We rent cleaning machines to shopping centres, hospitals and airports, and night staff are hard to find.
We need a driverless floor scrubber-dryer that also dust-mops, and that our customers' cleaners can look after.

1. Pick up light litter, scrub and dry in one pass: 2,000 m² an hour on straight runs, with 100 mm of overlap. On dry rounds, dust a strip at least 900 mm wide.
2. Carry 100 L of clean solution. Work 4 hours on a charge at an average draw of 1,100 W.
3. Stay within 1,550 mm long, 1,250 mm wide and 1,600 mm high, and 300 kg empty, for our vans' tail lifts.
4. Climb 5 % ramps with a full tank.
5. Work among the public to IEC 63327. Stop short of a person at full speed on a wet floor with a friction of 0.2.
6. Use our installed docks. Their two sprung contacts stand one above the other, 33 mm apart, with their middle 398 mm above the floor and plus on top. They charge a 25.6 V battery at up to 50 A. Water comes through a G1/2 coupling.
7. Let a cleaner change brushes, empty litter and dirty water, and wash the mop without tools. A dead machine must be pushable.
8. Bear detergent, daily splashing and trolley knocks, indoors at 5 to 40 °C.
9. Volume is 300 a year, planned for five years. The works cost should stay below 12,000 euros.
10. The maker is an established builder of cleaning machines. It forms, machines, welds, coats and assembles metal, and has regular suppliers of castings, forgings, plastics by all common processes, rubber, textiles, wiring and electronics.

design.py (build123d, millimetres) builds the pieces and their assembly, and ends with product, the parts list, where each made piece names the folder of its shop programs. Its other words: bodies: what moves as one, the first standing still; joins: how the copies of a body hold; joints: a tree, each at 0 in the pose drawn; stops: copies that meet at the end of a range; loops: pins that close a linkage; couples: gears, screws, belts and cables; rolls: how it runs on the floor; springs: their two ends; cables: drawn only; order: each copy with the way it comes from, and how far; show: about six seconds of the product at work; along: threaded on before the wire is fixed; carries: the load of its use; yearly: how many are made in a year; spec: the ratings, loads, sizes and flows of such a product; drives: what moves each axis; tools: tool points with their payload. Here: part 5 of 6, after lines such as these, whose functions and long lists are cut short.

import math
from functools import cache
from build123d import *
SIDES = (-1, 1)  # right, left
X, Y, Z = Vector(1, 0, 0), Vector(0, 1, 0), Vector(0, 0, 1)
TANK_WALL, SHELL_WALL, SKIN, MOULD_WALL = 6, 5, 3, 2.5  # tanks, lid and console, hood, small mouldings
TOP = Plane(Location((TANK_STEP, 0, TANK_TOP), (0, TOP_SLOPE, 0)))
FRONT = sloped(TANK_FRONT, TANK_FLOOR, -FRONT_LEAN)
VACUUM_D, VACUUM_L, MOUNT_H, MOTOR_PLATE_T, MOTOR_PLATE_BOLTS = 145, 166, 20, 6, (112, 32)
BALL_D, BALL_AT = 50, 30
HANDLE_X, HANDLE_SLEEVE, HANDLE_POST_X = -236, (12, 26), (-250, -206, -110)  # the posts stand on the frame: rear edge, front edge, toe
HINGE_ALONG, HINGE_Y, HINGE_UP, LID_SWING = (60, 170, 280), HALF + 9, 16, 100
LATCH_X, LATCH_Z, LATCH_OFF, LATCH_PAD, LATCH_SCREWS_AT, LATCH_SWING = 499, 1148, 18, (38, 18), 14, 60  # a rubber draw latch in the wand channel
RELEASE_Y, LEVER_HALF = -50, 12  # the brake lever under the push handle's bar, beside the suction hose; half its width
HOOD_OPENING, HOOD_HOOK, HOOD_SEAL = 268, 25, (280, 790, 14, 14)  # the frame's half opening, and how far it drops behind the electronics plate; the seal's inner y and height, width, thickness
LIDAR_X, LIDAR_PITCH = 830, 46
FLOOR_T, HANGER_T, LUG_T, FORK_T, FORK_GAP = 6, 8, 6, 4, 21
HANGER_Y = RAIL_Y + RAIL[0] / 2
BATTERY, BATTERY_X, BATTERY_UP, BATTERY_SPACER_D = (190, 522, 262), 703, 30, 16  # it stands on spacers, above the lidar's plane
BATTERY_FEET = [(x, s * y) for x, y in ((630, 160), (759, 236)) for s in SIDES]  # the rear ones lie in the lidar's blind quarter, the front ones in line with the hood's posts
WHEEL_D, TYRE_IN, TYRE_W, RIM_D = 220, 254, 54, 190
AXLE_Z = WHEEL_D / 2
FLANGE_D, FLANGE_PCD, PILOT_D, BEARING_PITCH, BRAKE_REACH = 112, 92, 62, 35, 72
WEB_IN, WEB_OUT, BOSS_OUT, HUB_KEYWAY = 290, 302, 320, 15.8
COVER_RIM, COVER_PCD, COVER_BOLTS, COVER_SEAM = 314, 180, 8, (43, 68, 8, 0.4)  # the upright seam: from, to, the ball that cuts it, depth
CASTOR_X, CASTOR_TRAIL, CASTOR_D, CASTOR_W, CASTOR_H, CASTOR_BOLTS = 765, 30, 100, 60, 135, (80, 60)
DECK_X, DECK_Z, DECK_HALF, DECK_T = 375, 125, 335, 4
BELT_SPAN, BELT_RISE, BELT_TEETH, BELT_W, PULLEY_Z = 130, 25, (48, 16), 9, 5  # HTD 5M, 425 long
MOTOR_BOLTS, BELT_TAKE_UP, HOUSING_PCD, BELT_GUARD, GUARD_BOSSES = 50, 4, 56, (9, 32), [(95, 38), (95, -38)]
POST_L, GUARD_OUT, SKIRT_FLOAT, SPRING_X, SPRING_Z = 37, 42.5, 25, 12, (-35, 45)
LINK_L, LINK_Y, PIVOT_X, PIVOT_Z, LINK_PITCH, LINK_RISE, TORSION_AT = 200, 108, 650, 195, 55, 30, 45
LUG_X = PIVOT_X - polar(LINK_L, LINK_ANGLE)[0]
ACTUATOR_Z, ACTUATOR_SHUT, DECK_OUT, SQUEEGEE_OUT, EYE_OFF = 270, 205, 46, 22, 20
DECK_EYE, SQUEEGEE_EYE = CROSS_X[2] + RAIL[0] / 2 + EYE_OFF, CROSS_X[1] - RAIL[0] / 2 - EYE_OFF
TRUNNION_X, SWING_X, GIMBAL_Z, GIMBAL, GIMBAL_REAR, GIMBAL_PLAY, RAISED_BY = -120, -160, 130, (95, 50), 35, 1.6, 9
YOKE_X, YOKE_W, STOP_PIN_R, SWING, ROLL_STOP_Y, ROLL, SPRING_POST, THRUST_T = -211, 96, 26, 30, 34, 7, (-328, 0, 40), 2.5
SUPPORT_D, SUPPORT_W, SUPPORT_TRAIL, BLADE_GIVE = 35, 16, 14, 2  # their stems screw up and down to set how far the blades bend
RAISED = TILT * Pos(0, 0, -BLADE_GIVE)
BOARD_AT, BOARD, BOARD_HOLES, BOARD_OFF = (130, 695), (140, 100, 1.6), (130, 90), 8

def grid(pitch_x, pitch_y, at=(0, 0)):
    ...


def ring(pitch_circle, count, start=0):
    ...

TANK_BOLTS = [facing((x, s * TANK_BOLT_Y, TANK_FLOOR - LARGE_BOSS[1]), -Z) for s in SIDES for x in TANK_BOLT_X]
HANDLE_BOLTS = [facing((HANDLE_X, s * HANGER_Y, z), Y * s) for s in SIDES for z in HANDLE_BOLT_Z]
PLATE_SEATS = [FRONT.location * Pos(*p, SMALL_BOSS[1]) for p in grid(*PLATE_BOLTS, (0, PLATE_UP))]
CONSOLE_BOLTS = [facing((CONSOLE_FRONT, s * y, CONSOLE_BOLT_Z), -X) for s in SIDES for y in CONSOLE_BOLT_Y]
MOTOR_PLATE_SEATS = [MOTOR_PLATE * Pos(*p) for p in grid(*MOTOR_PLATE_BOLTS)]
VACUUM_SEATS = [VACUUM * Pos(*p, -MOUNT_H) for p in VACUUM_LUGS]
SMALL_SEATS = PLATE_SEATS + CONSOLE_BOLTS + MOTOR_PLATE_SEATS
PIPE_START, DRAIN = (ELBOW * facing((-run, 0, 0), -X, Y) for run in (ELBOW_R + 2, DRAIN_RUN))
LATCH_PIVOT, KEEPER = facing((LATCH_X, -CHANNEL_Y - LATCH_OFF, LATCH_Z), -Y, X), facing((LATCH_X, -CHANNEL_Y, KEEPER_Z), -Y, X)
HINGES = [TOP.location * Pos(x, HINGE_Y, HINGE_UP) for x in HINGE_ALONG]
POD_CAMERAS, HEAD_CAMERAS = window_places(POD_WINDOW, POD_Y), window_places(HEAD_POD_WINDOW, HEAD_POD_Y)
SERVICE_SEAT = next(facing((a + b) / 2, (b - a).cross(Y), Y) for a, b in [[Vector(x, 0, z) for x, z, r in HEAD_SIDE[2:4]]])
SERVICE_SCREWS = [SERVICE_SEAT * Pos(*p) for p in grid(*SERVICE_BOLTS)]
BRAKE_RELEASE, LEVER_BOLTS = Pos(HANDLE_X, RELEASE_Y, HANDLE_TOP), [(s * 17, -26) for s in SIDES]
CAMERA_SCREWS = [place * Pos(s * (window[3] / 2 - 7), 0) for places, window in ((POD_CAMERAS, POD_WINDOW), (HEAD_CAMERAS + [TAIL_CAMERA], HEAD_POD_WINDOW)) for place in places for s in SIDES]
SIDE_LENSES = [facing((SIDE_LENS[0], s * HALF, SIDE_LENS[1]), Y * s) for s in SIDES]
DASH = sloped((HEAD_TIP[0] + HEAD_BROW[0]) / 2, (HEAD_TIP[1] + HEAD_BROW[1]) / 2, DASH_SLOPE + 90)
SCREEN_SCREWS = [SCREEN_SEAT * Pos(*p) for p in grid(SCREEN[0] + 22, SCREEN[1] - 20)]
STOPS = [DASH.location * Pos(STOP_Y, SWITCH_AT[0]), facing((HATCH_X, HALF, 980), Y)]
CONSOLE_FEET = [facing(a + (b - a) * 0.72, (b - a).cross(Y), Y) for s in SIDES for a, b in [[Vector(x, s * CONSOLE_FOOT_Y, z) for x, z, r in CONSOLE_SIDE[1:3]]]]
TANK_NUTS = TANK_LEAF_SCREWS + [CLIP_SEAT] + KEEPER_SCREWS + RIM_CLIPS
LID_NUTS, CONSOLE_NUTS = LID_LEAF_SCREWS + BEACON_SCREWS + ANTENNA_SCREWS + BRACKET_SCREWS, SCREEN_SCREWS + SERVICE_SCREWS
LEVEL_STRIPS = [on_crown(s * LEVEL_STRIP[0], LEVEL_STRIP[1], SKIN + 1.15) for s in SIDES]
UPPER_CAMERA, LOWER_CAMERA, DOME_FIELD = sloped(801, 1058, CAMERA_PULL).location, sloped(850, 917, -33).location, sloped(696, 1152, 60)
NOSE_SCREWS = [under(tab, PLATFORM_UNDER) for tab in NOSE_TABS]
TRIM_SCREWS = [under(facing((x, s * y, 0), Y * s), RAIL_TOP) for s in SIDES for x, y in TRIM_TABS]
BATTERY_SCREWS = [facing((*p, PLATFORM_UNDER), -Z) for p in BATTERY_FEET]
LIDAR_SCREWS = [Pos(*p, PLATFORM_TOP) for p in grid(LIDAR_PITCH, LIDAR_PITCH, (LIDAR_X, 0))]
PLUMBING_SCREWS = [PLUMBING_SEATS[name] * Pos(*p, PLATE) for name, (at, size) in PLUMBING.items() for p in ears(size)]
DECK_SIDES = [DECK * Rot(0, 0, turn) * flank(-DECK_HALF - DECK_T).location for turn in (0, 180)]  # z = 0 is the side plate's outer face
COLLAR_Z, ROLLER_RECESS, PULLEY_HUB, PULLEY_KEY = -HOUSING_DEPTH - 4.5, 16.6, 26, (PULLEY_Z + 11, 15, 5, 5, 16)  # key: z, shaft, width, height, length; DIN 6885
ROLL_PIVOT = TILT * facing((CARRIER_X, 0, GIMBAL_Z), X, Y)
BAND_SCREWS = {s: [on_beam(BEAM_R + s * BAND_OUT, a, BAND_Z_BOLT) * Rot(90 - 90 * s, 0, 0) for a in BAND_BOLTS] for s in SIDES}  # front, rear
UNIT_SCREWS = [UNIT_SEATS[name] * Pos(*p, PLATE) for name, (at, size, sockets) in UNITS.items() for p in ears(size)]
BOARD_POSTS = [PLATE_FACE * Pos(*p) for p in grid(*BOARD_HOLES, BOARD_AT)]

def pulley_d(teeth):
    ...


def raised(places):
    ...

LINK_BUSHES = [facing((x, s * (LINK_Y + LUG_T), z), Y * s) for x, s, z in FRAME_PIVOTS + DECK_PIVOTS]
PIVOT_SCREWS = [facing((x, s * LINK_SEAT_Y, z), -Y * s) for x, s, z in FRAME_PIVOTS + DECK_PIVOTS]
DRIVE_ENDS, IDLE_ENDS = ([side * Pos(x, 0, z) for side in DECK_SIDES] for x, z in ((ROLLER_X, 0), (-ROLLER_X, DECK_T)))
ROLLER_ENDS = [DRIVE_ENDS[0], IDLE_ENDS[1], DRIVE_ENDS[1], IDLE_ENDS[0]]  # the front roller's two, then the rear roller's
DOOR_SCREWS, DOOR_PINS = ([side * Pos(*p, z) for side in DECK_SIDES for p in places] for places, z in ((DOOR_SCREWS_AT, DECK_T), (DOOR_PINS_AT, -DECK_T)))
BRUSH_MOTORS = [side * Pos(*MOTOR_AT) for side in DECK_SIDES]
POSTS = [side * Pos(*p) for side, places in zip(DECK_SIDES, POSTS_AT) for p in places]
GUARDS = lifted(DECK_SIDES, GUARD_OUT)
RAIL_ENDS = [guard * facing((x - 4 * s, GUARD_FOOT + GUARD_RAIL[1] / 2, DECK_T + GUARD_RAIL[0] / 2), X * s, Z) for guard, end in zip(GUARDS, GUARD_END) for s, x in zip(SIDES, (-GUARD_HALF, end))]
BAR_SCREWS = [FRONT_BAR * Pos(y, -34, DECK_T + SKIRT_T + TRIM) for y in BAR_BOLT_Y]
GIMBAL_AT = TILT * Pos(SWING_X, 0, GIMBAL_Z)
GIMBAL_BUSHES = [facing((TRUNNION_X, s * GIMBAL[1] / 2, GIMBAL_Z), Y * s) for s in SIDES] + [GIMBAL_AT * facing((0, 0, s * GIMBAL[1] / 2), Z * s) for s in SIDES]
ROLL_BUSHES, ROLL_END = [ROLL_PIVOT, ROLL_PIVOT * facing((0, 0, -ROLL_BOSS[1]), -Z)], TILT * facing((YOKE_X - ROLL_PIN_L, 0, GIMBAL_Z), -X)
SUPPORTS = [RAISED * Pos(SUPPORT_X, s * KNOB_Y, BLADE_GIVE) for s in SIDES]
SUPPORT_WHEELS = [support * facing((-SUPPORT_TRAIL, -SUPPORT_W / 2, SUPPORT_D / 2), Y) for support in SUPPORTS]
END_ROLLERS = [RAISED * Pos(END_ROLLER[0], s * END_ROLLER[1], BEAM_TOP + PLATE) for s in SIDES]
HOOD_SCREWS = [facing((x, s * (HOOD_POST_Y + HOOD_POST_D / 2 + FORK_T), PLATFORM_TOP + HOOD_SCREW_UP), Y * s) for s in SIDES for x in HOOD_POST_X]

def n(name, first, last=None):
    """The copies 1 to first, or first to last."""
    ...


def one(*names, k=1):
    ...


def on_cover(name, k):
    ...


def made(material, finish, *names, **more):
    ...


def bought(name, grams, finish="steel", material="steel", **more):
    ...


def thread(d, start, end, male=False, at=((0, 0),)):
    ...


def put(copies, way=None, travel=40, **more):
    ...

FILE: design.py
def fit(name, places, travel=30, first=1, way=Z):
    """Steps that bring numbered copies in along their own axes; those that come the same way share a step."""
    steps = {}
    for k, place in enumerate(places, first):
        steps.setdefault(tuple(round(c, 5) + 0 for c in (place * Pos(way)).position - place.position), []).append(f"{name}-{k}")
    return [put(copies, direction, travel) for direction, copies in steps.items()]


def group(name, steps, way, travel):
    return [{"group": name, "steps": steps}, put("@" + name, way, travel)]


def hinge(name, on, moves, at, axis=Y, **more):
    return {"name": name, "type": "hinge", "on": on, "moves": moves, "at": list(Vector(at)), "axis": list(Vector(axis)), **more}


def slide(name, on, moves, at, axis, span, **more):
    return {**hinge(name, on, moves, at, axis, range=span, **more), "type": "slide"}


def joined(how, copies, others):
    others = [others] * len(copies) if isinstance(others, str) else others
    return [[a, b, how] for a, b in zip(copies, others)]


def twice(copies):
    return [copy for copy in copies for _ in SIDES]


GEARMOTOR = "brushless gear motor 24 V 500 W 3000 rpm, 30:1, hollow shaft, spring brake 4 N m with release lever, two-channel safety encoder 1024 lines"
BRUSH_MOTOR = "brushless motor 80 frame, 24 V 400 W 3000 rpm, IP65"
ACTUATOR = "electric linear actuator 24 V, 1500 N, 6 mm/s, stroke 100, IP66, with position potentiometer and adjustable end switches"
CASTOR = "heavy swivel castor 100 x 60 polyurethane, 250 kg, plate 100 x 85"
SUPPORT = "low swivel castor 35 x 16 polyurethane, 40 kg, stainless, stem M8 x 23"
SEALED_6002 = "sealed stainless ball bearing 6002-2RS, 15 x 32 x 9"
HINGE = "torque hinge 56 long, cranked leaves, 5 N m, stop at 100 degrees"
DRAIN_VALVE = "polyethylene ball valve 40 mm, fusion socket and 38 mm hose tail, turned by hand"
BOSS_M8, BOSS_M6 = (f"closed spin-weld polyethylene boss with a moulded-in brass insert M{d} x 18" for d in (8, 6))
SONAR_NAME = "ultrasonic sensor 60 x 30 in a push-in rubber boot, 12 V, RS485"
RELEASE = "sprung hand lever for two Bowden cables, stroke 12, with two M5 threads in its side, without a lock, with a positive-opening switch, 2 NC, 24 V 1 A"
LATCH = "rubber draw latch with T-grip and stainless anchor, 100 N when hooked"
MOP_FASTENER = "hook and loop tape 50 x 900, washable: self-adhesive hook, iron-on loop"
STOP_NAME = "emergency stop button 22 mm, 40 mm head, twist release, 2 NC"
GREY, DARK, ORANGE, STAINLESS = "#9a9ea4", "#3c3e42", "#f0600e", "stainless steel 304"
# Screws on the wheels, the deck and the squeegee are stainless, and have a locking patch
SCREWS = {"Housing screw": "ISO4762 M8x30", "Wheel screw": "ISO4762 M8x20", "Castor bolt": "ISO4017 M8x25", "Bar screw": "ISO7380 M4x10", "Roller screw": "ISO7380 M4x10",
          "Motor screw": "ISO7380 M5x12", "Set screw": "ISO4026 M4x5", "Belt guard screw": "ISO7380 M4x16", "Skirt screw": "ISO7380 M4x12", "Band screw": "ISO7380 M5x16", "End screw": "ISO7380 M6x16",
          "Lock nut": "ISO10511 M8", "Pivot nut": "ISO4032 M8", "Pivot washer": "ISO7089 M10", "Roll stop": "ISO4762 M8x16", "Clinch nut": "CLINCH M5",
          "Mop screw": "TAPPING 4.2x16", "Tank bolt": "ISO4762 M8x20", "Module screw": "ISO4762 M4x8", "Vacuum screw": "ISO4762 M6x12", "Handle screw": "ISO4762 M8x30",
          "Clip screw": "ISO7380 M4x16", "Service screw": "ISO7380 M4x16", "Screen screw": "ISO7380 M4x16", "Lid screw": "ISO7380 M4x16", "Plate screw": "ISO4762 M6x30", "Roll screw": "ISO4762 M8x20",
          "Board screw": "ISO4762 M3x6", "Battery screw": "ISO4762 M8x45", "Lidar screw": "ISO7380 M3x10", "Hood bolt": "ISO4762 M6x12", "Trim screw": "ISO7380 M5x8", "Eye clip": "DIN6799 5", "Gimbal clip": "DIN6799 8",
          "Wheel bearing outer ring": "BEARING 6205", "Wheel bearing inner ring": "BEARING 6205", "Magnet": "MAGNET 10x3", "Hood screw": "ISO7380 M6x16", "Stem nut": "ISO4032 M8",
          "Tail nut": "ISO10511 M5", "Lever screw": "ISO7380 M5x16", "Motor plate screw": "ISO4762 M6x16", "Latch screw": "ISO7380 M4x8", "Socket screw": "ISO7380 M4x16", "Socket washer": "ISO7089 M4", "Socket nut": "ISO10511 M4"}
PIECES = {
    **made("mild steel S235", DARK + " paint", "Rail", "Cross tube", "Riser", "Floor plate", "Wheel hanger", "Castor pedestal", "Bumper plate", "Harness staple",
           "Link hanger", "Actuator lug", "Gimbal hanger", "Handle", "Gimbal block", "Gimbal lever", "Yoke", "Carrier", "Roll boss", "Hose fork", "Handle post", "Pipe staple", "Motor plate", "Lever plate"),
    **made("mild steel S235", "#63666a paint", "Platform", "Hood lug", "Guard plate", "Guard rail", "Left guard plate", "Left guard rail"),
    **made("steel DC01", GREY + " paint", "Nose cover", "Right trim", "Left trim", "Rear trim"),
    **made("steel C45", "zinc steel", "Axle"),
    **made("aluminium 6061-T6", "aluminium", "Axle housing", "Wheel hub", "Hose stub", "Hood post"),
    **made("aluminium 6061-T6", "black anodised aluminium", "Roller housing"),
    **made("aluminium 6061-T6", DARK + " paint", "Beam"),
    **made("aluminium 5052-H32", "aluminium", "Electronics plate"),
    **made(STAINLESS, "stainless steel", "Axle spacer", "Front strip", "Drive stub", "Idle stub", "Skirt strip", "Link", "Torsion tube", "Lift lever", "Mop clip", "Skirt spring", "Swing spring",
           "Roller spring", "Bearing cover", "Link gusset", "Roll pin", "Left skirt strip", "Rim clip"),
    **made(STAINLESS, "black paint", "Deck hood", "Side plate", "Deck lug", "Front bar", "Spray bar", "Skirt post", "Debris tray", "Idler door",
           "Left side plate", "Deck doubler", "Tray rail", "Tray front", "Tray handle", "Latch bracket"),
    **made(STAINLESS, DARK + " paint", "Front band", "Rear band"),
    **made(STAINLESS, "#777b7e paint", "Right end bracket", "Left end bracket"),
    **made("rubber NBR", "#55585a rubber", "Tyre", "Front blade", "Rear blade", "Tank pad"),
    **made("rubber NBR", ORANGE + " rubber", "Front skirt", "Side skirt", "Left skirt"),
    **made("HDPE", GREY + " plastic", "Solution tank", "Recovery tank", "Lid", "Console"),
    **made("ABS", ORANGE + " paint", "Cowl"),
    **made("ABS", DARK + " plastic", "Lower panel", "Camera panel", "Belt guard"),
    **made("PBT-GF30 V0", DARK + " plastic", "Dock bezel"),
    **made("phenolic laminate", "brown plastic", "Dock clamp"),
    **made("ABS", GREY + " plastic", "Right panel", "Left panel", "Hood block", "Mop board", "Hatch", "Wand clip", "Antenna pod", "Hood frame", "Seam strip", "Service cover"),
    **made("ABS", "#cfd1d3 paint", "Wheel cover"),
    **made("acrylic", "#35f0dc plastic", "Level lens", "Upright lens"),
    **made("acetal (POM)", "#b4b7ba plastic", "End roller"),
    **made("copper", "nickel", "Dock strip"),
    **made("HDPE", "black plastic", "Drain pipe", "Guide tube"),
    **made("felt", "black felt", "Mop pad"),
    **made("foam", "black rubber", "End block"),
    **made("FR4", "green", "Cleaning board"),
    **{name: {"bought": size} for name, size in SCREWS.items()},
    "Camera screw": {"bought": "TAPPING 2.2x9.5", "finish": "blackened steel"}, "Cover screw": {"bought": "ISO7380 M4x8", "finish": "stainless steel"},

    "Cover post": bought("hexagon standoff M4 x 12, male and female, stainless", 4, material="stainless steel", threads=thread(4, 0, -8, True) + thread(4, COVER_RIM - WEB_OUT, COVER_RIM - WEB_OUT - 8)),
    "Gearbox": bought(GEARMOTOR, 2900, "aluminium", threads=thread(8, HANGER_Y, HANGER_Y - 14, at=ring(FLANGE_PCD, 4, 45))),
    "Gearbox output": bought(GEARMOTOR, 900), "Wheel motor": bought(GEARMOTOR, 3600, "black paint"), "Wheel brake": bought(GEARMOTOR, 950, "zinc steel"), "Wheel encoder": bought(GEARMOTOR, 90, "black plastic"),
    "Axle circlip": bought("shaft circlip DIN 471 25 x 1.2, groove 23.9 x 1.3", 1.8, "blackened spring steel", "spring steel"),
    "Stub circlip": bought("shaft circlip DIN 471 15 x 1, groove 14.3 x 1.1", 0.7, "blackened spring steel", "spring steel"),
    "Shaft seal": bought("rotary shaft seal 30 x 52 x 7, type A, nbr", 18, "black rubber", "rubber NBR"),
    "Roller bearing outer ring": bought(SEALED_6002, 19, "stainless steel", "stainless steel 420"), "Roller bearing inner ring": bought(SEALED_6002, 11, "stainless steel", "stainless steel 420"),
    "Roller seal": bought("rotary shaft seal 20 x 26 x 4, nbr", 2, "black rubber", "rubber NBR"), "Bearing cap": bought("push-in rubber cap for a 28 mm hole", 3, "black rubber", "rubber NBR"),
    "Pulley key": bought("parallel key DIN 6885 A 5 x 5 x 16, stainless", 3, material="stainless steel"), "Door pin": bought("grooved pin 5 x 10, stainless", 1.5, material="stainless steel"),
    "Support stem": bought(SUPPORT, 45, material="stainless steel", threads=thread(8, SUPPORT_D + 35, SUPPORT_D + 12, True)), "Support fork": bought(SUPPORT, 35, material="stainless steel"),
    "Support wheel": bought(SUPPORT, 18, "#4a4a46 plastic", "polyurethane"),
    "Roll bush": bought("flanged polymer bush 20 x 23 x 16.5", 3, "#d8d0a0 plastic", "acetal (POM)"), "Roll washer": bought("shaft end washer 8.4 x 36 x 3", 22, "zinc steel"),
    "Guide screw": bought("knurled shoulder thumb screw 10 x 10, M8, head 19 x 16, stainless, blackened", 46, "blackened steel", "stainless steel", threads=thread(8, 0, -13, True)),
    "Gearbox key": bought("parallel key DIN 6885 A 6 x 6 x 28", 7), "Wheel key": bought("parallel key DIN 6885 A 8 x 7 x 25", 10), "Wheel washer": bought("shaft end washer 8.4 x 36 x 3", 22, "zinc steel"),
    "Castor plate": bought(CASTOR, 1000, "zinc steel"), "Castor fork": bought(CASTOR, 650, "zinc steel"),
    "Castor hub": bought(CASTOR, 750, "aluminium", "aluminium"), "Castor tyre": bought(CASTOR, 190, "#4a4a46 plastic", "polyurethane"),
    "Hose barb": bought("weld-in hose tail 7 mm", 4, material="stainless steel"),
    "Thumb screw": bought("knurled thumb screw M5 x 10", 16, "blackened steel", "stainless steel", threads=thread(5, 0, -10, True)),
    "Dog screw": bought("set screw with dog point ISO 4028 M4 x 8, stainless", 0.5, material="stainless steel", threads=thread(4, 0, -6, True)),
    "Roller": bought("cylindrical brush 130 x 628, nylon bristles on a PP core", 2500, "black plastic", "PA6"),
    "Cross pin": bought("grooved pin 5 x 36, stainless", 6, material="stainless steel"), "Spring pin": bought("grooved pin with neck 5 x 30, stainless", 4, material="stainless steel"),
    **{name: bought(f"grooved pin with neck 10 x {length}, hardened stainless", grams, material="stainless steel 420") for name, length, grams in (("Swing stop pin", 100, 60), ("Anchor pin", 30, 18))},
    "Brush motor": bought(BRUSH_MOTOR, 2300, "black paint", threads=thread(5, -DECK_T, -DECK_T - 12, at=grid(MOTOR_BOLTS, MOTOR_BOLTS))), "Brush rotor": bought(BRUSH_MOTOR, 800),
    **{name: bought(f"timing pulley HTD 5M, {teeth} teeth, 9 mm belt, bore {bore}{keyway}", grams, "aluminium", "aluminium 6061", threads=[{"male": False, "d": 4, "pitch": 0.7, "from": [bore / 2, 0, 4], "to": [min(pulley_d(teeth), PULLEY_HUB) / 2, 0, 4]}])
       for name, teeth, bore, keyway, grams in (("Roller pulley", BELT_TEETH[0], 15, " with keyway", 170), ("Motor pulley", BELT_TEETH[1], 12, "", 20))},
    "Belt": bought("timing belt HTD 5M, 9 wide, endless, 425 long, 85 teeth", 14, "black rubber", "rubber", flexible=True),
    "Rail plug": bought("ribbed rubber tube plug 35 x 20", 6, "#63666a rubber", "rubber EPDM"),
    **{name: bought(f"shoulder screw 10 x {shoulder}, M8, ISO 7379, stainless", grams, material="stainless steel", threads=thread(8, 0, -13, True))
       for name, shoulder, grams in (("Pivot screw", 10, 20), ("Roller bolt", 25, 29))},
    "Guide spacer": bought("nylon retaining spacer 10.2 x 20 x 5, which keeps its screw in the guard", 1.3, "black plastic", "PA6"), "Thrust washer": bought("stainless shim washer 20.4 x 32 x 1", 4, material="stainless steel"),
    "Handle sleeve": bought("threaded sleeve M8, 12 x 26, unplated", 13, DARK + " paint", threads=thread(8, HANDLE_SLEEVE[1], 0)),
    "Console buffer": bought("push-in rubber buffer 16 x 4.5, for an 8 mm hole", 2, "black rubber", "rubber EPDM"),
    "Bush": bought("flanged polymer bush 10 x 12 x 7", 1, "#d8d0a0 plastic", "acetal (POM)"),
    "Actuator case": bought(ACTUATOR, 720, "black paint", "aluminium"), "Actuator rod": bought(ACTUATOR, 280, "chrome", "stainless steel"),
    "Eye pin": bought("clevis pin 6 x 34 with groove, hardened and zinc plated", 8, "zinc steel"), "Gimbal pin": bought("clevis pin 10 x 70 with groove, stainless", 45, material="stainless steel"),
    "Star knob": bought("low star knob 45, stud M8 x 24", 35, "#6a6c6e plastic", "PA6", threads=thread(8, 0, -24, True)),
    "Large boss": bought(BOSS_M8, 8, GREY + " plastic", "HDPE"), "Large insert": bought(BOSS_M8, 8, "brass", "brass", threads=thread(8, 0, -16)),
    "Small boss": bought(BOSS_M6, 5, GREY + " plastic", "HDPE"), "Small insert": bought(BOSS_M6, 6, "brass", "brass", threads=thread(6, 0, -16)),
    **{name: bought(f"closed-end bulbing rivet nut M4 for plastics, countersunk, ribbed, grip {wall}", 2, "aluminium", "aluminium", threads=thread(4, -wall - 1.5, -wall - 12), set=True)
       for name, wall in (("Tank rivet nut", TANK_WALL), ("Rivet nut", SHELL_WALL))},
    "Tail stud": bought("weld stud M5 x 16, ISO 13918 PT, steel 4.8", 2.6, threads=thread(5, 16, 1, True)),
    "Spigot seal": bought("beaded tank grommet for a 50 mm pipe, 60 mm hole, 6 mm wall", 26, "black rubber", "rubber EPDM"),
    "Port seal": bought("beaded tank grommet for a 40 mm pipe, 48 mm hole, 6 mm wall", 15, "black rubber", "rubber EPDM"),
    "Rim seal": bought("flat rubber strip 14 x 2.5, joined to a ring", 60, "black rubber", "rubber EPDM"), "Drain elbow": bought("rubber reducing elbow 50 to 40 mm, 90 degrees", 95, "black rubber", "rubber EPDM"),
    "Spigot clip": bought("worm-drive hose clip 50 to 70, stainless", 16, material="stainless steel"), "Pipe clip": bought("worm-drive hose clip 40 to 60, stainless", 14, material="stainless steel"),
    "Twin clip": bought("twin spring clip for a 25 mm tube and an 18 mm hose", 5, "black plastic", "PA6", flexible=True),
    "Latch anchor": bought(LATCH, 14, "blackened steel", "stainless steel"), "Latch strap": bought(LATCH, 14, "black rubber", "rubber EPDM"),
    "Latch keeper": bought("forked keeper for a rubber draw latch, stainless", 17, "blackened steel", "stainless steel"),
    "Hook tape": bought(MOP_FASTENER, 20, "black fabric", "fabric"), "Loop tape": bought(MOP_FASTENER, 14, "black fabric", "fabric"),
    "Dock stud": bought("flush-head clinch stud M6 x 30, phosphor bronze, nickel plated", 7.5, "nickel", "phosphor bronze", threads=thread(6, -2, -30, True)),
    "Dock nut": bought("hexagon nut M6, brass", 2.6, "brass", "brass", threads=thread(6, 0, 5.2)), "Cable lug": bought("tube cable lug for a 10 mm2 lead and an M6 stud, as crimped", 3.6, "tin", "copper"),
    "Tank outlet": bought("spin-weld tank outlet 20 mm with hose tail", 12, "black plastic", "HDPE"), "Filler": bought("weld-in filler elbow 40 mm with an upright 60 mm neck and screw cap", 110, "black plastic", "HDPE"),
    "Fill valve": bought("spin-weld G1/2 dock coupling with float valve", 120, "black plastic", "HDPE"), "Full switch": bought("upright float switch in a spin-weld boss, reed contact, 150 long", 40, "white plastic", "HDPE"),
    "Drain hose": bought("drain hose 38 mm bore, 650 long", 280, "black rubber", "rubber EPDM"), "Hose clamp": bought("worm-drive hose clip 32 to 50, stainless", 13, material="stainless steel"),
    "Hood seal": bought("self-adhesive EPDM foam strip 14 x 14, bent to shape", 60, "black rubber", "foam"), "Hood washer": bought("large washer 6.4 x 18 x 1.6", 3, "zinc steel"),
    "Loom grommet": bought("push-in cable grommet, 14 mm bore, for a 20 mm hole", 3, "black rubber", "rubber EPDM"), "Battery spacer": bought("spacer sleeve 8.4 x 16 x 30", 34, "blackened steel"),
    "Console screw": bought("cap screw M6 x 20 with captive washer", 7, "zinc steel", threads=thread(6, 0, -18.4, True)),
    "Tank seal": bought("pipe-through-tank seal for a 40 mm pipe, 48 mm hole", 14, "black rubber", "rubber EPDM"),
    "Handle plug": bought("ribbed rubber tube plug 25 x 2", 5, "black rubber", "rubber EPDM"), "Harness grommet": bought("oblong edge grommet 34 x 82", 6, "black rubber", "rubber EPDM"),
    "Lead grommet": bought("push-in cable grommet for a 4 mm lead, 12 mm hole", 1, "black rubber", "rubber EPDM"),
    "Level sensor": bought("pressure level sensor in a spin-weld boss, 5 V, 0 to 1 m", 30, "black plastic", "HDPE"), "Antenna": bought("lift and dock radio module, 5 V 1 W", 30, "black plastic", "ABS"),
    "Strainer": bought("bowl strainer, 80 mesh, with shut-off tap and 13 mm drain cock, turned by hand", 190, "black plastic", "PP"), "Pump": bought("diaphragm pump 24 V 30 W, 3 L/min", 650, "black plastic"),
    "Solenoid valve": bought("water solenoid valve 24 V 8 W, closed at rest", 180, "black plastic", "PA6"),
    "Gasket": bought("edge seal ring with a hollow bulb, EPDM foam, 100 N a metre at 3 mm", 70, "black rubber", "foam"), "Port": bought("spin-weld tank port 40 mm", 45, "black plastic", "HDPE"),
    "Debris basket": bought("debris basket for a 40 mm port", 140, "grey plastic", "PP"), "Float cage": bought("float shut-off cage with foam filter for a 40 mm port", 180, "white plastic", "PP"),
    "Drain valve": bought(DRAIN_VALVE, 140, "black plastic", "HDPE"), "Drain ball": bought(DRAIN_VALVE, 50, "red plastic", "PP"),
    "Rubber mount": bought("rubber buffer 20 x 20, M6 stud and thread", 16, "black rubber", "rubber NR", threads=thread(6, 0, -12, True) + thread(6, MOUNT_H, MOUNT_H - 10)),
    "Vacuum motor": bought("bypass vacuum motor 24 V 500 W, 18 kPa, 145 mm fan, with a 40 mm outlet for its cooling air", 2500, "black plastic"),
    "Console spacer": bought("spacer sleeve 6.4 x 9.4 x 5", 0.5, "aluminium", "aluminium"), "Plate spacer": bought("spacer sleeve 6.4 x 14 x 11", 4, "aluminium", "aluminium"),
    "Side camera": bought("wide depth camera 160 x 52, 5 V 3 W, USB 3", 220, "black plastic", "PC"), "Rear camera": bought("depth camera 108 x 54, 5 V 2 W, USB 3", 130, "black plastic", "PC"),
    "Front camera": bought("depth camera 92 x 26, 5 V 2 W, USB 3", 75, "black plastic", "aluminium"), "Dome camera": bought("dome camera 36 mm, 5 V 1 W, USB", 35, "black plastic", "PC"),
    "Side lens": bought("fisheye camera M18, 5 V 1 W", 15, "chrome", "aluminium", threads=thread(18, 0, -20, True)), "Aerial": bought("passive puck aerial M18, 4G and Wi-Fi, with coaxial lead", 45, GREY + " plastic", "ABS", threads=thread(18, 0, -14, True)),
    "Panel nut": bought("lock nut M18 x 1", 3, "black plastic", "PA6", threads=thread(18, 0, 5)),
    "Screen": bought("7 inch touch screen with powered eight-port USB hub, 12 V 30 W", 650, "black plastic", "PC"),
    "Stop button": bought(STOP_NAME, 56, "red plastic", "PA6", threads=thread(22, -0.5, -13, True)), "Stop nut": bought("fixing ring M22 x 1.5", 4, "grey plastic", "PA6", threads=thread(22, 0, 6)),
    "Tank leaf": bought(HINGE, 70, "stainless steel", "stainless steel"), "Lid leaf": bought(HINGE, 50, "stainless steel", "stainless steel"),
    "Beacon": bought("sealed LED beacon 24 V 5 W, amber", 250, "#c8701e plastic", "PC"),
    "Start switch": bought("sealed barrel key switch M22, off and on, 24 V 1 A, with leads", 60, "chrome", "zinc", threads=thread(22, -0.5, -13, True)),
    "Reset button": bought("sealed push button 22 mm, blue, 1 NO, 24 V 1 A", 35, "blue plastic", "PA6", threads=thread(22, -0.5, -13, True)),
    "Brake release": bought(RELEASE, 180, "red plastic", "aluminium", threads=[{"male": False, "d": 5, "pitch": 0.8, "from": [x, -LEVER_HALF, z], "to": [x, 14 - LEVER_HALF, z]} for x, z in LEVER_BOLTS]),
    "Precharge resistor": bought("aluminium-clad resistor 10 ohm 50 W", 50, "aluminium", "aluminium"),
    "Dock diode": bought("ideal diode 60 A on a heat sink", 180, "aluminium", "aluminium"),
    "Computer": bought("fanless navigation computer with inertial unit and modem, 12 V 45 W", 1700, "black paint", "aluminium"),
    "Traction drive": bought("dual brushless servo drive 24 V, 2 x 30 A, 60 A peak, brake outputs, safe torque off, CAN", 750, "aluminium", "aluminium"),
    "Brush drive": bought("brushless drive 24 V, 2 x 25 A, 50 A peak, with a 30 A vacuum output, safe torque off, CAN", 750, "aluminium", "aluminium"),
    "Safety relay": bought("two-channel programmable safety controller 24 V with safe speed and direction monitoring of two encoders; edge, scanner, interlock, feedback and reset inputs", 620, "yellow plastic", "PA6"),
    "Contactor": bought("DC contactor 200 A with mirror contact, 24 V coil", 430, "black plastic", "PA6"),
    "Main fuse": bought("fuse holder with 150 A fuse", 110, "red plastic", "PA6"), "Converter": bought("DC converter 24 V to 12 V, 120 W", 290, "aluminium", "aluminium"),
    "Fuse block": bought("four-way fuse block with minus bar, 150 A", 190, "black plastic", "PA6"),
    "Standoff": bought("hexagon standoff M3 x 8, male and female", 2, "brass", "brass", threads=thread(3, 0, -6, True) + thread(3, BOARD_OFF, BOARD_OFF - 6)),
    "Battery": bought("LiFePO4 battery 25.6 V 200 Ah in a steel case, with protection board, thermistors, CAN, remote switch input and a separate fused 60 A charge port", 50000, "black plastic",
                      threads=thread(8, 0, 18, at=[(x - BATTERY_X, y) for x, y in BATTERY_FEET])),
    "Lidar": bought("planar safety lidar, 270 degrees, switchable protective fields to 3 m, 12 V 4 W, Ethernet", 250, "black plastic", "aluminium", threads=thread(3, 0, -10, at=grid(LIDAR_PITCH, LIDAR_PITCH))),
    "Level light": bought("LED strip 116 long, 24 V 1 W, cyan", 15, "white plastic", "aluminium"), "Upright light": bought("LED strip 244 long, 24 V 2 W, cyan", 30, "white plastic", "aluminium"),
    "Charge socket": bought("two-pole charging socket 50 A with pilot contact", 130, "black plastic", "PC"),
    "Safety edge": bought("self-adhesive safety contact edge 30 x 25, bent to shape", 750, "#63666a rubber", "rubber EPDM"),
    "Sonar": bought(SONAR_NAME, 25, "#1e2028 plastic", "rubber EPDM"), "Side sonar": bought(SONAR_NAME + ", grey", 25, "#7f8388 plastic", "rubber EPDM"),
}

HANDS = ((1, "right"), (2, "left"))
BRUSHES = ((1, "front"), (2, "rear"))
SIDE_PLATES = one("Side plate", "Left side plate")
GUARD_PIECES = [one("Guard plate", "Guard rail", "Side skirt", "Skirt strip"), one("Left guard plate", "Left guard rail", "Left skirt", "Left skirt strip")]
GUARD_PLATES, GUARD_TUBES = ([pieces[k] for pieces in GUARD_PIECES] for k in (0, 1))
SQUEEGEE = (one("Carrier", "Beam", "Front blade", "Rear blade", "Front band", "Rear band", "Hose stub", "Right end bracket", "Left end bracket", "Mop board", "Mop pad") + ["Roll boss-1", "Anchor pin-1"] + n("Roll bush", 2) + n("Band screw", 16)
            + n("Support stem", 2) + n("Stem nut", 2) + n("Hook tape", 2) + n("Loop tape", 2)
            + n("Star knob", 2) + n("End screw", 4) + n("Roller bolt", 2) + n("Lock nut", 5, 6) + n("End block", 2) + n("Clinch nut", 2) + n("Mop clip", 2) + n("Mop screw", 4) + n("Thumb screw", 2, 3))
BODIES = {
    "frame": ["Rail-1"],
    **{f"{hand} wheel": one("Gearbox output", "Axle", "Axle spacer", "Axle circlip", "Gearbox key", "Wheel key", "Wheel hub", "Tyre", "Wheel washer", "Wheel screw", "Wheel cover", k=k)
       + n("Wheel bearing inner ring", 2 * k - 1, 2 * k) + on_cover("Cover post", k) + on_cover("Cover screw", k) for k, hand in HANDS},
    "castor fork": ["Castor fork-1"], "castor wheel": one("Castor hub", "Castor tyre"),
    "lift arm": n("Link", 2) + n("Link gusset", 2) + n("Lift lever", 2) + ["Torsion tube-1", "Eye pin-3", "Eye clip-3"] + n("Bush", 2) + n("Bush", 5, 6),
    **{f"{hand} link": [f"Link-{k + 2}", f"Bush-{k + 2}", f"Bush-{k + 6}"] for k, hand in HANDS},
    "deck": one("Deck hood", "Front bar", "Spray bar", "Hose barb", "Front skirt", "Front strip", "Debris tray", "Tray front", "Tray handle", "Thumb screw") + SIDE_PLATES + n("Deck lug", 2) + n("Deck doubler", 2) + n("Tray rail", 2) + n("Skirt post", 4) + n("Bar screw", 4)
    + n("Roller housing", 4) + n("Roller bearing outer ring", 8) + n("Roller screw", 12) + n("Brush motor", 2) + n("Motor screw", 8) + n("Belt", 2) + n("Belt guard", 2) + n("Belt guard screw", 4)
    + n("Idler door", 2) + n("Door pin", 4) + n("Thumb screw", 4, 7) + n("Roller seal", 4) + n("Bearing cover", 4) + n("Bearing cap", 2)
    + n("Guide screw", 4) + n("Guide spacer", 4) + n("Spring pin", 2) + n("Skirt spring", 2) + n("Pivot screw", 5, 8) + n("Pivot washer", 5, 8) + n("Pivot nut", 5, 8),
    **{f"{which} roller": one("Roller", "Drive stub", "Idle stub", "Roller spring", "Roller pulley", "Pulley key", "Dog screw", k=k) + n("Roller bearing inner ring", 4 * k - 3, 4 * k) + n("Cross pin", 2 * k - 1, 2 * k) + n("Stub circlip", 2 * k - 1, 2 * k) for k, which in BRUSHES},
    **{f"{which} rotor": one("Brush rotor", "Motor pulley", "Set screw", k=k) for k, which in BRUSHES},
    **{f"{hand} guard": GUARD_PIECES[k - 1] + n("Rail plug", 2 * k - 1, 2 * k) + n("Skirt screw", 3 * k - 2, 3 * k) + [f"Spring pin-{k + 2}"] for k, hand in HANDS},
    "deck actuator": ["Actuator case-1"], "deck rod": ["Actuator rod-1"], "squeegee actuator": ["Actuator case-2"], "squeegee rod": ["Actuator rod-2"],
    "gimbal": ["Gimbal block-1", "Swing stop pin-1", "Swing spring-1", "Eye pin-4", "Eye clip-4"] + n("Gimbal lever", 2) + n("Bush", 9, 12),
    "yoke": ["Yoke-1", "Gimbal pin-2", "Gimbal clip-2", "Roll stop-1", "Thrust washer-1", "Roll pin-1", "Roll washer-1", "Roll screw-1", "Pivot nut-9"],
    "squeegee": SQUEEGEE,
    **{f"{hand} end roller": [f"End roller-{k}"] for k, hand in HANDS},
    **{f"{hand} support {part}": [f"Support {part}-{k}"] for k, hand in HANDS for part in ("fork", "wheel")},
    "lid": one("Lid", "Beacon", "Antenna pod", "Antenna", "Full switch", "Latch bracket", "Latch anchor") + ["Loom grommet-2"] + n("Lid leaf", 3) + n("Lid screw", 7, 18) + n("Rivet nut", 12) + n("Latch screw", 2),
    "latch": ["Latch strap-1"],
    "drain ball": ["Drain ball-1"],
}

JOINS = [
    *joined("weld", n("Cross tube", 5), "Rail-1"), *joined("weld", n("Cross tube", 5), "Rail-2"), *joined("weld", n("Riser", 2) + n("Wheel hanger", 2) + n("Handle post", 2), n("Rail", 2) * 3),  # MIG
    *joined("weld", n("Rail", 2), "Floor plate-1"), *joined("weld", n("Riser", 2), "Platform-1"), *joined("weld", n("Cross tube", 4, 5), "Castor pedestal-1"),
    *joined("weld", n("Link hanger", 2) + n("Actuator lug", 4) + n("Gimbal hanger", 2), twice([f"Cross tube-{k}" for k in (4, 3, 2, 1)])),
    *joined("weld", n("Harness staple", 4), [f"Cross tube-{k}" for k in (1, 3, 4, 3)]), *joined("weld", ["Pipe staple-1"] + n("Tail stud", 4), "Cross tube-1"),
    *joined("weld", ["Bumper plate-1"], "Castor pedestal-1"), *joined("weld", n("Handle sleeve", 4), "Handle-1"),
    *joined("weld", n("Gimbal lever", 2), "Gimbal block-1"), *joined("weld", GUARD_TUBES, GUARD_PLATES),
    *joined("weld", one("Roll pin", "Roll boss", "Hose fork", "Lever plate"), one("Yoke", "Carrier", "Handle", "Handle")), *joined("weld", n("Hood lug", 4), "Platform-1"),
    *joined("weld", n("Link gusset", 2) * 2, n("Link", 2) + ["Torsion tube-1"] * 2),
    *[j for plate in SIDE_PLATES for j in joined("weld", one("Deck hood", "Front bar", "Spray bar") + n("Tray rail", 2), plate)],  # TIG
    *joined("weld", n("Deck doubler", 2), "Deck hood-1"), *joined("weld", one("Debris tray", "Tray handle"), "Tray front-1"),
    *joined("weld", ["Hose barb-1"], "Spray bar-1"), *joined("weld", n("Deck lug", 2), n("Deck doubler", 2)), *joined("weld", n("Skirt post", 4), twice(SIDE_PLATES)), *joined("weld", n("Link", 2) + n("Lift lever", 2), "Torsion tube-1"),
    *joined("press", n("Wheel bearing outer ring", 4), twice(n("Axle housing", 2))), *joined("press", n("Wheel bearing inner ring", 4), twice(n("Axle", 2))), *joined("press", n("Shaft seal", 2), n("Axle housing", 2)),
    *joined("press", n("Roller bearing outer ring", 8) + n("Roller seal", 4), twice(n("Roller housing", 4)) + n("Roller housing", 4)),
    *joined("press", n("Bearing cap", 2) + n("Door pin", 4), ["Bearing cover-2", "Bearing cover-4"] + twice(SIDE_PLATES)), *joined("press", n("Loom grommet", 2), one("Console", "Lid")),
    *joined("press", n("Roller bearing inner ring", 8) + n("Cross pin", 4), twice(STUBS := ["Drive stub-1", "Idle stub-1", "Drive stub-2", "Idle stub-2"]) + STUBS),
    *joined("press", n("Bush", 12) + n("Roll bush", 2), n("Link", 4) * 2 + ["Gimbal block-1"] * 4 + ["Roll boss-1"] * 2), *joined("press", n("Spring pin", 4), SIDE_PLATES + GUARD_PLATES),
    *joined("press", one("Swing stop pin", "Anchor pin"), one("Gimbal block", "Carrier")), *joined("press", n("Console buffer", 2) + ["Lead grommet-1"], ["Console-1"] * 2 + ["Bumper plate-1"]), *joined("press", n("Rail plug", 4), twice(GUARD_TUBES)),
    *joined("stake", n("Tank rivet nut", 13), "Solution tank-1"), *joined("stake", n("Rivet nut", 12), "Lid-1"), *joined("stake", n("Rivet nut", 13, 20), "Console-1"),  # all far above the water
    *joined("weld", n("Large boss", 6) + n("Small boss", 12) + one("Tank outlet", "Level sensor", "Fill valve"), "Solution tank-1"), *joined("weld", ["Full switch-1"], "Lid-1"),  # spin welded
    *joined("weld", one("Filler", "Drain valve"), one("Solution tank", "Drain pipe")), *joined("weld", n("Guide tube", 4), "Console-1"),  # hot air, and socket fusion
    *joined("press", one("Drain hose", "Drain elbow", "Drain pipe"), one("Drain valve", "Recovery tank", "Drain elbow")),
    *joined("clamp", one("Hose clamp", "Spigot clip", "Pipe clip", "Twin clip"), one("Drain hose", "Drain elbow", "Drain elbow", "Handle")),
    *joined("press", n("Port seal", 2) + ["Spigot seal-1"], "Solution tank-1"), *joined("press", n("Port seal", 3, 4) + one("Spigot seal", "Gasket"), "Recovery tank-1"),
    *joined("press", n("Tank seal", 3), one("Debris basket", "Float cage", "Vacuum motor")), *joined("press", n("Port seal", 4) + n("Tank seal", 3), n("Port", 2) * 3 + ["Port-2"]),
    *joined("press", n("Dock stud", 4), twice(n("Dock strip", 2))), *joined("glue", n("Hook tape", 2), "Mop board-1"), *joined("glue", n("Loop tape", 2), "Mop pad-1"),  # hook and loop part by hand
    *joined("press", n("Clinch nut", 8), n("Mop clip", 2) + ["Platform-1"] * 6), *joined("press", n("Handle plug", 2) + n("Harness grommet", 2), twice(one("Handle", "Platform"))),
    *joined("press", n("Sonar", 8) + n("Side sonar", 4), ["Nose cover-1"] * 6 + ["Rear trim-1"] * 2 + ["Nose cover-1"] * 2 + one("Right trim", "Left trim")),
    *joined("glue", n("Tyre", 2), n("Wheel hub", 2)), *joined("glue", n("End block", 2), "Beam-1"), *joined("glue", one("Hose stub", "Safety edge", "Antenna"), one("Beam", "Nose cover", "Antenna pod")),
    *joined("glue", one("Lower panel", "Camera panel", "Right panel", "Left panel") + n("Level light", 2), "Cowl-1"), *joined("glue", n("Hood block", 2), one("Right panel", "Left panel")),
    *joined("glue", one("Right panel", "Left panel", "Cowl", "Hood seal"), "Hood frame-1"), *joined("glue", n("Seam strip", 2) * 2, one("Right panel", "Left panel", "Cowl", "Cowl")),
    *joined("glue", n("Front camera", 2) + ["Dome camera-1"], "Camera panel-1"), *joined("glue", one("Upright light", "Dock bezel"), "Lower panel-1"),
    *joined("glue", n("Level lens", 2) + ["Upright lens-1"], n("Level light", 2) + ["Upright light-1"]), *joined("glue", n("Magnet", 4), twice(one("Hatch", "Right panel"))),
    *joined("magnet", n("Magnet", 2), n("Magnet", 3, 4)), *joined("snap", n("Axle circlip", 2) + n("Stub circlip", 4), n("Axle", 2) + STUBS),
]

BEAM_UP, BEAM_AHEAD = RAISED.z_axis.direction, RAISED.x_axis.direction
JOINTS = [
    *[hinge(f"{hand} wheel", "frame", f"{hand} wheel", (0, s * (TYRE_IN + TYRE_W / 2), AXLE_Z)) for s, (k, hand) in zip(SIDES, HANDS)],
    hinge("castor swivel", "frame", "castor fork", (CASTOR_X, 0, CASTOR_H - 20), Z), hinge("castor wheel", "castor fork", "castor wheel", (CASTOR_X + CASTOR_TRAIL, 0, CASTOR_D / 2)),
    hinge("deck actuator eye", "frame", "deck actuator", (DECK_EYE, 0, ACTUATOR_Z)), slide("deck lift", "deck actuator", "deck rod", (DECK_EYE + ACTUATOR_SHUT, 0, ACTUATOR_Z), X, [-30, 1.8]),  # 80 down, 5 up at the deck; the end switches are set to this range
    hinge("lift arm", "frame", "lift arm", (PIVOT_X, 0, PIVOT_Z)), hinge("deck pivot", "lift arm", "deck", (LUG_X, 0, PIVOT_Z + LINK_RISE)),
    *[hinge(f"{hand} link", "frame", f"{hand} link", (PIVOT_X, s * (LINK_Y + LUG_T / 2), PIVOT_Z + LINK_PITCH)) for s, (k, hand) in zip(SIDES, HANDS)],
    *[hinge(f"{which} {part}", "deck", f"{which} {part}", places[k - 1].position) for k, which in BRUSHES for part, places in (("roller", DRIVE_ENDS), ("rotor", BRUSH_MOTORS))],
    *[slide(f"{hand} skirt", "deck", f"{hand} guard", GUARDS[k - 1].position, Z, [0, SKIRT_FLOAT]) for k, hand in HANDS],
    hinge("squeegee actuator eye", "frame", "squeegee actuator", (SQUEEGEE_EYE, 0, ACTUATOR_Z)),
    slide("squeegee lift", "squeegee actuator", "squeegee rod", (SQUEEGEE_EYE - ACTUATOR_SHUT, 0, ACTUATOR_Z), -X, [-20, 31]),  # with the mop off, the castors meet the floor at 22.4, and can sink 12 further
    hinge("trunnion", "frame", "gimbal", (TRUNNION_X, 0, GIMBAL_Z)), hinge("squeegee swing", "gimbal", "yoke", GIMBAL_AT.position, BEAM_UP, range=[-SWING, SWING], after={"squeegee lift": -20}),
    hinge("squeegee roll", "yoke", "squeegee", ROLL_PIVOT.position, BEAM_AHEAD, range=[-ROLL, ROLL], after={"squeegee lift": -20}),
    *[hinge(f"{hand} end roller", "squeegee", f"{hand} end roller", END_ROLLERS[k - 1].position, BEAM_UP) for k, hand in HANDS],
    *[hinge(f"{hand} support swivel", "squeegee", f"{hand} support fork", (SUPPORTS[k - 1] * Pos(0, 0, SUPPORT_D + 3)).position, BEAM_UP) for k, hand in HANDS],
    *[hinge(f"{hand} support wheel", f"{hand} support fork", f"{hand} support wheel", SUPPORT_WHEELS[k - 1].position, SUPPORT_WHEELS[k - 1].z_axis.direction) for k, hand in HANDS],
    hinge("lid", "frame", "lid", HINGES[0].position, -TOP.x_dir, range=[0, LID_SWING], after={"lid latch": LATCH_SWING}, holds_by=one("Tank leaf", "Lid leaf")),  # open, it leans past centre on the stops
    hinge("lid latch", "lid", "latch", LATCH_PIVOT.position, -X, range=[0, LATCH_SWING], holds_by=one("Latch strap", "Latch keeper")),  # gasket and hinges ask 70 N of it
    hinge("drain", "frame", "drain ball", (DRAIN * Pos(0, 0, BALL_AT)).position, Z, holds_by=one("Drain valve", "Drain ball")),  # a quarter turn between stops inside the valve
]


def axle_steps(k, out):
    inner, outer = ([f"Wheel bearing {ring_} ring-{i}" for ring_ in ("outer", "inner")] for i in (2 * k - 1, 2 * k))
    axle = [put(f"Axle housing-{k}"), put(inner, -out, 25), put(f"Axle spacer-{k}", out, 50), put(outer, out, 30), put(f"Axle-{k}", out, 115), put(f"Axle circlip-{k}", -out, 55),
            put(f"Shaft seal-{k}", out, 45), put(one("Gearbox key", "Wheel key", k=k), X, 15)]
    return [put(one("Gearbox", "Gearbox output", "Wheel motor", "Wheel brake", "Wheel encoder", k=k), path=[list(-out * 3.5), [0, 0, -150]]), *group(f"axle {k}", axle, out, 55),
            put(n("Housing screw", 4 * k - 3, 4 * k), out, 35)]


def wheel_steps(k, out):
    return [*group(f"wheel {k}", [put(f"Wheel hub-{k}"), put(f"Tyre-{k}", out, 60)], out, 70), put(f"Wheel washer-{k}", out), put(f"Wheel screw-{k}", out),
            put(on_cover("Cover post", k), out), put(f"Wheel cover-{k}", out), put(on_cover("Cover screw", k), out)]


def roller_end_steps(k):
    """The odd ends drive. An even one is built on its door, and goes on behind the roller."""
    out, side = ROLLER_ENDS[k - 1].z_axis.direction, 3 - k // 2
    steps = [put(f"Roller housing-{k}"), put(f"Roller seal-{k}", -out, 15), *[put(one("Roller bearing outer ring", "Roller bearing inner ring", k=i), out, 25) for i in (2 * k - 1, 2 * k)], put(STUBS[k - 1], -out, 55),
             put(f"Stub circlip-{k}", out, 30), *([] if k % 2 else [put(f"Roller spring-{k // 2}", -out, 60)]), put(f"Cross pin-{k}", X, 35)]
    fitted = [*group(f"roller end {k}", steps, out, 85), put(f"Bearing cover-{k}", out), put(n("Roller screw", 3 * k - 2, 3 * k), out)]
    if k % 2:
        return [*fitted, put(f"Pulley key-{(k + 1) // 2}", -ROLLER_ENDS[k - 1].x_axis.direction, 15)]
    return [put(f"Roller-{k // 2}", out, 680), *group(f"door {side}", [put(f"Idler door-{side}"), *fitted, put(f"Bearing cap-{k // 2}", out)], out, 85), put(n("Thumb screw", 2 * side + 2, 2 * side + 3), out)]


def deck_side_steps(k, out):
    plate, rail, skirt, strip = GUARD_PIECES[k - 1]
    guard = [put(plate), put(rail, out), *fit("Rail plug", RAIL_ENDS[2 * k - 2:2 * k], 20, 2 * k - 1), put(f"Spring pin-{k + 2}", -out), put(skirt, -out), put(strip, -out),
             put(n("Skirt screw", 3 * k - 2, 3 * k), -out)]
    return [put(one("Brush motor", "Brush rotor", k=k), path=[list(-out * 35), [0, 0, 120]]), put(n("Motor screw", 4 * k - 3, 4 * k), out), put(one("Roller pulley", "Motor pulley", k=k), out),
            put(one("Dog screw", "Set screw", k=k), DECK_SIDES[k - 1].x_axis.direction, 12),
            put(f"Belt-{k}", in_place="wound"),  # it is slipped over the pulleys, and the motor is slid out
            put(f"Belt guard-{k}", out), put(n("Belt guard screw", 2 * k - 1, 2 * k), out), put(f"Spring pin-{k}", out), put(n("Guide spacer", 2 * k - 1, 2 * k), out), *group(f"guard {k}", guard, out, 50),
            put(n("Guide screw", 2 * k - 1, 2 * k), out), put(f"Skirt spring-{k}", path=[list(-DECK_SIDES[k - 1].x_axis.direction * 30), [0, 0, -130]])]


def pivot_steps(first):
    places = PIVOT_SCREWS[first - 1:first + 3]
    return [*fit("Pivot washer", places, 22, first), *fit("Pivot screw", places, 32, first), *fit("Pivot nut", places, 12, first, -Z)]


def eye_steps(k):
    return [put(f"Eye pin-{k}", path=[[0, -70, 0], [0, 0, -280]]), put(f"Eye clip-{k}", -Z, 280)]


FRAME_STEPS = [put("Rail-1"), put(n("Cross tube", 5), Z, 80), put("Rail-2", Y), put(n("Actuator lug", 4) + n("Link hanger", 2), -Z, 120), put(n("Gimbal hanger", 2), -Z, 80), put("Castor pedestal-1", -Z), put("Bumper plate-1", X), put(n("Harness staple", 4) + ["Pipe staple-1"], -Z),
               put(n("Tail stud", 4), -X), *[put(one("Wheel hanger", "Handle post", k=k), Y * s) for s, (k, hand) in zip(SIDES, HANDS)], put(n("Riser", 2), Z), put("Floor plate-1", Z),
               *group("platform", [put("Platform-1"), put(n("Clinch nut", 3, 8) + n("Hood lug", 4), Z)], Z, 60)]
DECK_STEPS = [put("Deck hood-1"), put(n("Deck doubler", 2), Z), put(n("Deck lug", 2), Z), put("Side plate-1", -Y), put(one("Front bar", "Spray bar"), -Z, 80), put("Left side plate-1", Y), put(n("Tray rail", 2), -Z),
              *fit("Skirt post", POSTS), put("Hose barb-1", Z),
              put("Front skirt-1", X), put("Front strip-1", X), *fit("Bar screw", BAR_SCREWS), *fit("Door pin", DOOR_PINS),
              *[step for k in range(1, 5) for step in roller_end_steps(k)], *deck_side_steps(1, -Y), *deck_side_steps(2, Y),
              *group("lift arm", [put("Torsion tube-1"), put("Lift lever-1", -Y, 120), put("Lift lever-2", Y, 120), put("Link-1", -Y), put("Link-2", Y), put(n("Link gusset", 2), Z), *fit("Bush", LINK_BUSHES[:2]), *fit("Bush", LINK_BUSHES[4:6], first=5)], Z, 120),
              *[step for k, s in ((3, -1), (4, 1)) for step in group(f"link {k}", [put(f"Link-{k}"), put([f"Bush-{k}", f"Bush-{k + 4}"], Y * s)], Z, 60)], *pivot_steps(5)]
YOKE_STEPS = [put("Yoke-1"), put("Roll pin-1", -BEAM_AHEAD), put("Roll stop-1", -BEAM_AHEAD), put("Pivot nut-9", BEAM_AHEAD, 90), put("Thrust washer-1", -BEAM_AHEAD, 60),
              *group("carrier", [put("Carrier-1"), put("Roll boss-1", BEAM_AHEAD, 50), *fit("Roll bush", ROLL_BUSHES, 20), put("Anchor pin-1", -BEAM_UP)], -BEAM_AHEAD, 60), put("Roll washer-1", -BEAM_AHEAD), put("Roll screw-1", -BEAM_AHEAD),
              *[put(one("Support stem", "Support fork", "Support wheel", k=k), -BEAM_UP) for k in (1, 2)], put(n("Stem nut", 2), BEAM_UP)]
MOUNT_STEPS = [put("Gimbal block-1"), put(n("Gimbal lever", 2), BEAM_UP), *fit("Bush", GIMBAL_BUSHES[:4], first=9), *group("yoke", YOKE_STEPS, -BEAM_AHEAD, 100), put("Gimbal pin-2", BEAM_UP, 75), put("Gimbal clip-2", BEAM_AHEAD, 20),
               put("Swing stop pin-1", -BEAM_UP), put("Swing spring-1", -BEAM_UP)]
BEAM_STEPS = [put("Beam-1"), put("Hose stub-1", BEAM_UP, 60), put(n("End block", 2), -BEAM_UP), put("Front blade-1", BEAM_AHEAD), put("Front band-1", BEAM_AHEAD), put("Rear blade-1", -BEAM_AHEAD), put("Rear band-1", -BEAM_AHEAD),
              *fit("Band screw", raised(BAND_SCREWS[-1] + BAND_SCREWS[1]), 20), put(one("Right end bracket", "Left end bracket"), BEAM_UP, 70), put(n("End screw", 4), BEAM_UP), put(n("End roller", 2), BEAM_UP),
              put(n("Roller bolt", 2), BEAM_UP), put(n("Lock nut", 5, 6), -BEAM_UP, 15)]
TANK_STEPS = [put("Solution tank-1"), *[put(one(f"{size} boss", f"{size} insert", k=k), seat.z_axis.direction) for size, seats in (("Large", TANK_BOLTS), ("Small", SMALL_SEATS)) for k, seat in enumerate(seats, 1)],
              *fit("Tank rivet nut", TANK_NUTS, 60), put(one("Tank outlet", "Level sensor", "Spigot seal"), -Z), put("Filler-1", -X), put("Fill valve-1", Y, 80), put(n("Port seal", 2), -X),
              put(one("Wand clip", "Latch keeper"), -Y, 60), put(n("Clip screw", 3), -Y, 60)]
RECOVERY_STEPS = [put("Rim seal-1", TOP.z_dir), *group("recovery tank", [put("Recovery tank-1"), put(n("Port seal", 3, 4), -X), put("Gasket-1", TOP.z_dir)], Z, 980),
                  put(n("Rim clip", 4), TOP.z_dir), put(n("Clip screw", 4, 7), TOP.z_dir), put(n("Port", 2), -X, 80),
                  *[step for k, cup in enumerate(one("Debris basket", "Float cage"), 1) for step in ({"group": f"cup {k}", "steps": [put(cup), put(f"Tank seal-{k}", -X)]}, put(f"@cup {k}", path=[[28, 0, 0], [0, 0, 200]]))],
                  put("Motor plate-1", -X, 50), *fit("Motor plate screw", MOTOR_PLATE_SEATS), *fit("Rubber mount", VACUUM_SEATS),
                  *group("vacuum", [put("Vacuum motor-1"), put("Tank seal-3", X)], -X, 40), *fit("Vacuum screw", VACUUM_SEATS, 15)]
DRAIN_OUT = DRAIN.z_axis.direction

TAIL_STEPS = [*group("elbow", [put("Drain elbow-1"), put("Spigot clip-1", Z), put("Pipe clip-1", DRAIN_OUT)], -Z, 120), put("Rear trim-1", -X, 90), put("Strainer-1", -X, 90), put(n("Tail nut", 4), -X),
              *group("drain pipe", [put("Drain pipe-1"), put(one("Drain valve", "Drain ball"), DRAIN_OUT)], DRAIN_OUT, 480),
              *group("handle", [put("Handle-1"), *fit("Handle sleeve", HANDLE_BOLTS), put("Hose fork-1", -X), put("Lever plate-1", -Z), put(n("Handle plug", 2), -Z), put("Twin clip-1", Y), put("Brake release-1", Y), put(n("Lever screw", 2), -Y)], -X, 40), *fit("Handle screw", HANDLE_BOLTS),
              *group("drain hose", [put("Drain hose-1"), put("Hose clamp-1", -DRAIN_OUT)], DRAIN_OUT, 60)]
CONSOLE_STEPS = [put("Console-1"), *fit("Side camera", POD_CAMERAS), *fit("Rear camera", HEAD_CAMERAS), *fit("Camera screw", CAMERA_SCREWS[:-2]), *fit("Side lens", SIDE_LENSES), put("Aerial-1", Z),
                 *[put(f"Panel nut-{k}", path=[*moves, [250, 0, 0]]) for k, moves in enumerate(([[0, 150, 0]], [[0, -150, 0]], [[0, 0, -90], [0, 70, 0]]), 1)], put(n("Console spacer", 4), X),
                 *fit("Stop button", STOPS[:1], 50), put(one("Start switch", "Reset button"), DASH.z_dir, 50),
                 *[put(f"Stop nut-{k}", path=[list(-DASH.z_dir * depth), [450, 0, 0]]) for k, depth in ((1, 112), (3, 70), (4, 90))], *fit("Console buffer", CONSOLE_FEET),
                 *fit("Rivet nut", CONSOLE_NUTS, first=13), put("Screen-1", DASH.z_dir), *fit("Screen screw", SCREEN_SCREWS), put(n("Guide tube", 4), -X, 210), put("Loom grommet-1", Y)]
SERVICE_OUT = SERVICE_SEAT.z_axis.direction
SERVICE_STEPS = [put("Service cover-1"), put("Rear camera-3", SERVICE_OUT, 90), put(n("Camera screw", 9, 10), SERVICE_OUT)]
PLATE_STEPS = [put("Electronics plate-1"), put(one("Computer", "Traction drive", "Brush drive", "Safety relay", "Contactor", "Main fuse", "Converter", "Fuse block", "Dock diode", "Precharge resistor") + ["Contactor-2"], FRONT.z_dir), *fit("Module screw", UNIT_SCREWS, first=5),
               *fit("Standoff", BOARD_POSTS), put("Cleaning board-1", FRONT.z_dir), *fit("Board screw", BOARD_POSTS)]
HOOD_STEPS = [put("Cowl-1"), *fit("Level light", LEVEL_STRIPS, way=-Z), *fit("Level lens", LEVEL_STRIPS), put("Lower panel-1", X), put("Upright light-1", -X), put("Upright lens-1", X), put("Dock bezel-1", X),
              *[step for k in (1, 2) for step in group(f"dock strip {k}", [put(f"Dock strip-{k}"), put(n("Dock stud", 2 * k - 1, 2 * k), X)], X, 40)],
              put("Dock clamp-1", -X), put(n("Dock nut", 4), -X), put(n("Cable lug", 2), -X), put(n("Dock nut", 5, 6), -X),
              *group("cameras", [put("Camera panel-1"), *fit("Front camera", [UPPER_CAMERA, LOWER_CAMERA], way=-Z), put("Dome camera-1", Z)], X, 120), put("Right panel-1", -Y), put("Left panel-1", Y),
              put(n("Hood block", 2), -Z), put(n("Hood post", 4), -Z), put(n("Hood washer", 4), Z), put(n("Hood bolt", 4), Z), put(n("Seam strip", 2), -X, 230),
              put("Hood frame-1", -FRONT.z_dir), put("Hood seal-1", -FRONT.z_dir), put(["Charge socket-1"] + n("Magnet", 3, 4), -Y),
              put(n("Socket screw", 4), -Y), put(n("Socket washer", 4), Y), put(n("Socket nut", 4), Y), *group("hatch", [put("Hatch-1"), put(n("Magnet", 2), Y)], -Y, 30),
              put("Stop button-2", Y, 50), put("Stop nut-2", -Y, 45)]
ORDER = [
    *FRAME_STEPS, put(n("Harness grommet", 2), Z), put("Lead grommet-1", -X), put(one("Castor plate", "Castor fork", "Castor hub", "Castor tyre"), -Z), put(n("Castor bolt", 4), path=[[0, 0, 30], [-200, 0, 0], [0, 0, -200]]),
    *[put([f"Lock nut-{k}", f"Lock nut-{k + 2}"], path=[[0, 0, -13], [0, 100 * s, 0]]) for s, (k, hand) in zip(SIDES, HANDS)],
    put(n("Actuator case", 2) + n("Actuator rod", 2), -Z, 120), *eye_steps(1), *eye_steps(2), *axle_steps(1, -Y), *axle_steps(2, Y),
    put(one("Pump", "Solenoid valve"), -Z, 80), *fit("Module screw", PLUMBING_SCREWS), put("Lidar-1", path=[[0, 0, -52], [120, 0, 0]]), *fit("Lidar screw", LIDAR_SCREWS),
    put(n("Tank pad", 2), Z), *group("solution tank", TANK_STEPS, Z, 220), *fit("Tank bolt", TANK_BOLTS), *RECOVERY_STEPS, *TAIL_STEPS,
    *group("console", CONSOLE_STEPS, -X, 300), *fit("Console screw", CONSOLE_BOLTS, 230), *group("service cover", SERVICE_STEPS, SERVICE_OUT, 60), *fit("Service screw", SERVICE_SCREWS),
    *fit("Plate spacer", PLATE_SEATS), *group("electronics", PLATE_STEPS, FRONT.z_dir, 60), *fit("Plate screw", PLATE_SEATS), put(n("Battery spacer", 4), Z), put("Battery-1", X, 320), *fit("Battery screw", BATTERY_SCREWS),
    {"group": "hood", "steps": HOOD_STEPS}, put("@hood", path=[list(FRONT.y_dir * (HOOD_HOOK + 2)), [340, 0, 0]]), *fit("Hood screw", HOOD_SCREWS),
    {"group": "nose", "steps": [put("Nose cover-1"), put("Safety edge-1", -Z)]}, put("@nose", path=[[0, 0, -26], [360, 0, 0]]),
    put("Right trim-1", -Y), put("Left trim-1", Y), *fit("Trim screw", NOSE_SCREWS + TRIM_SCREWS, 330),
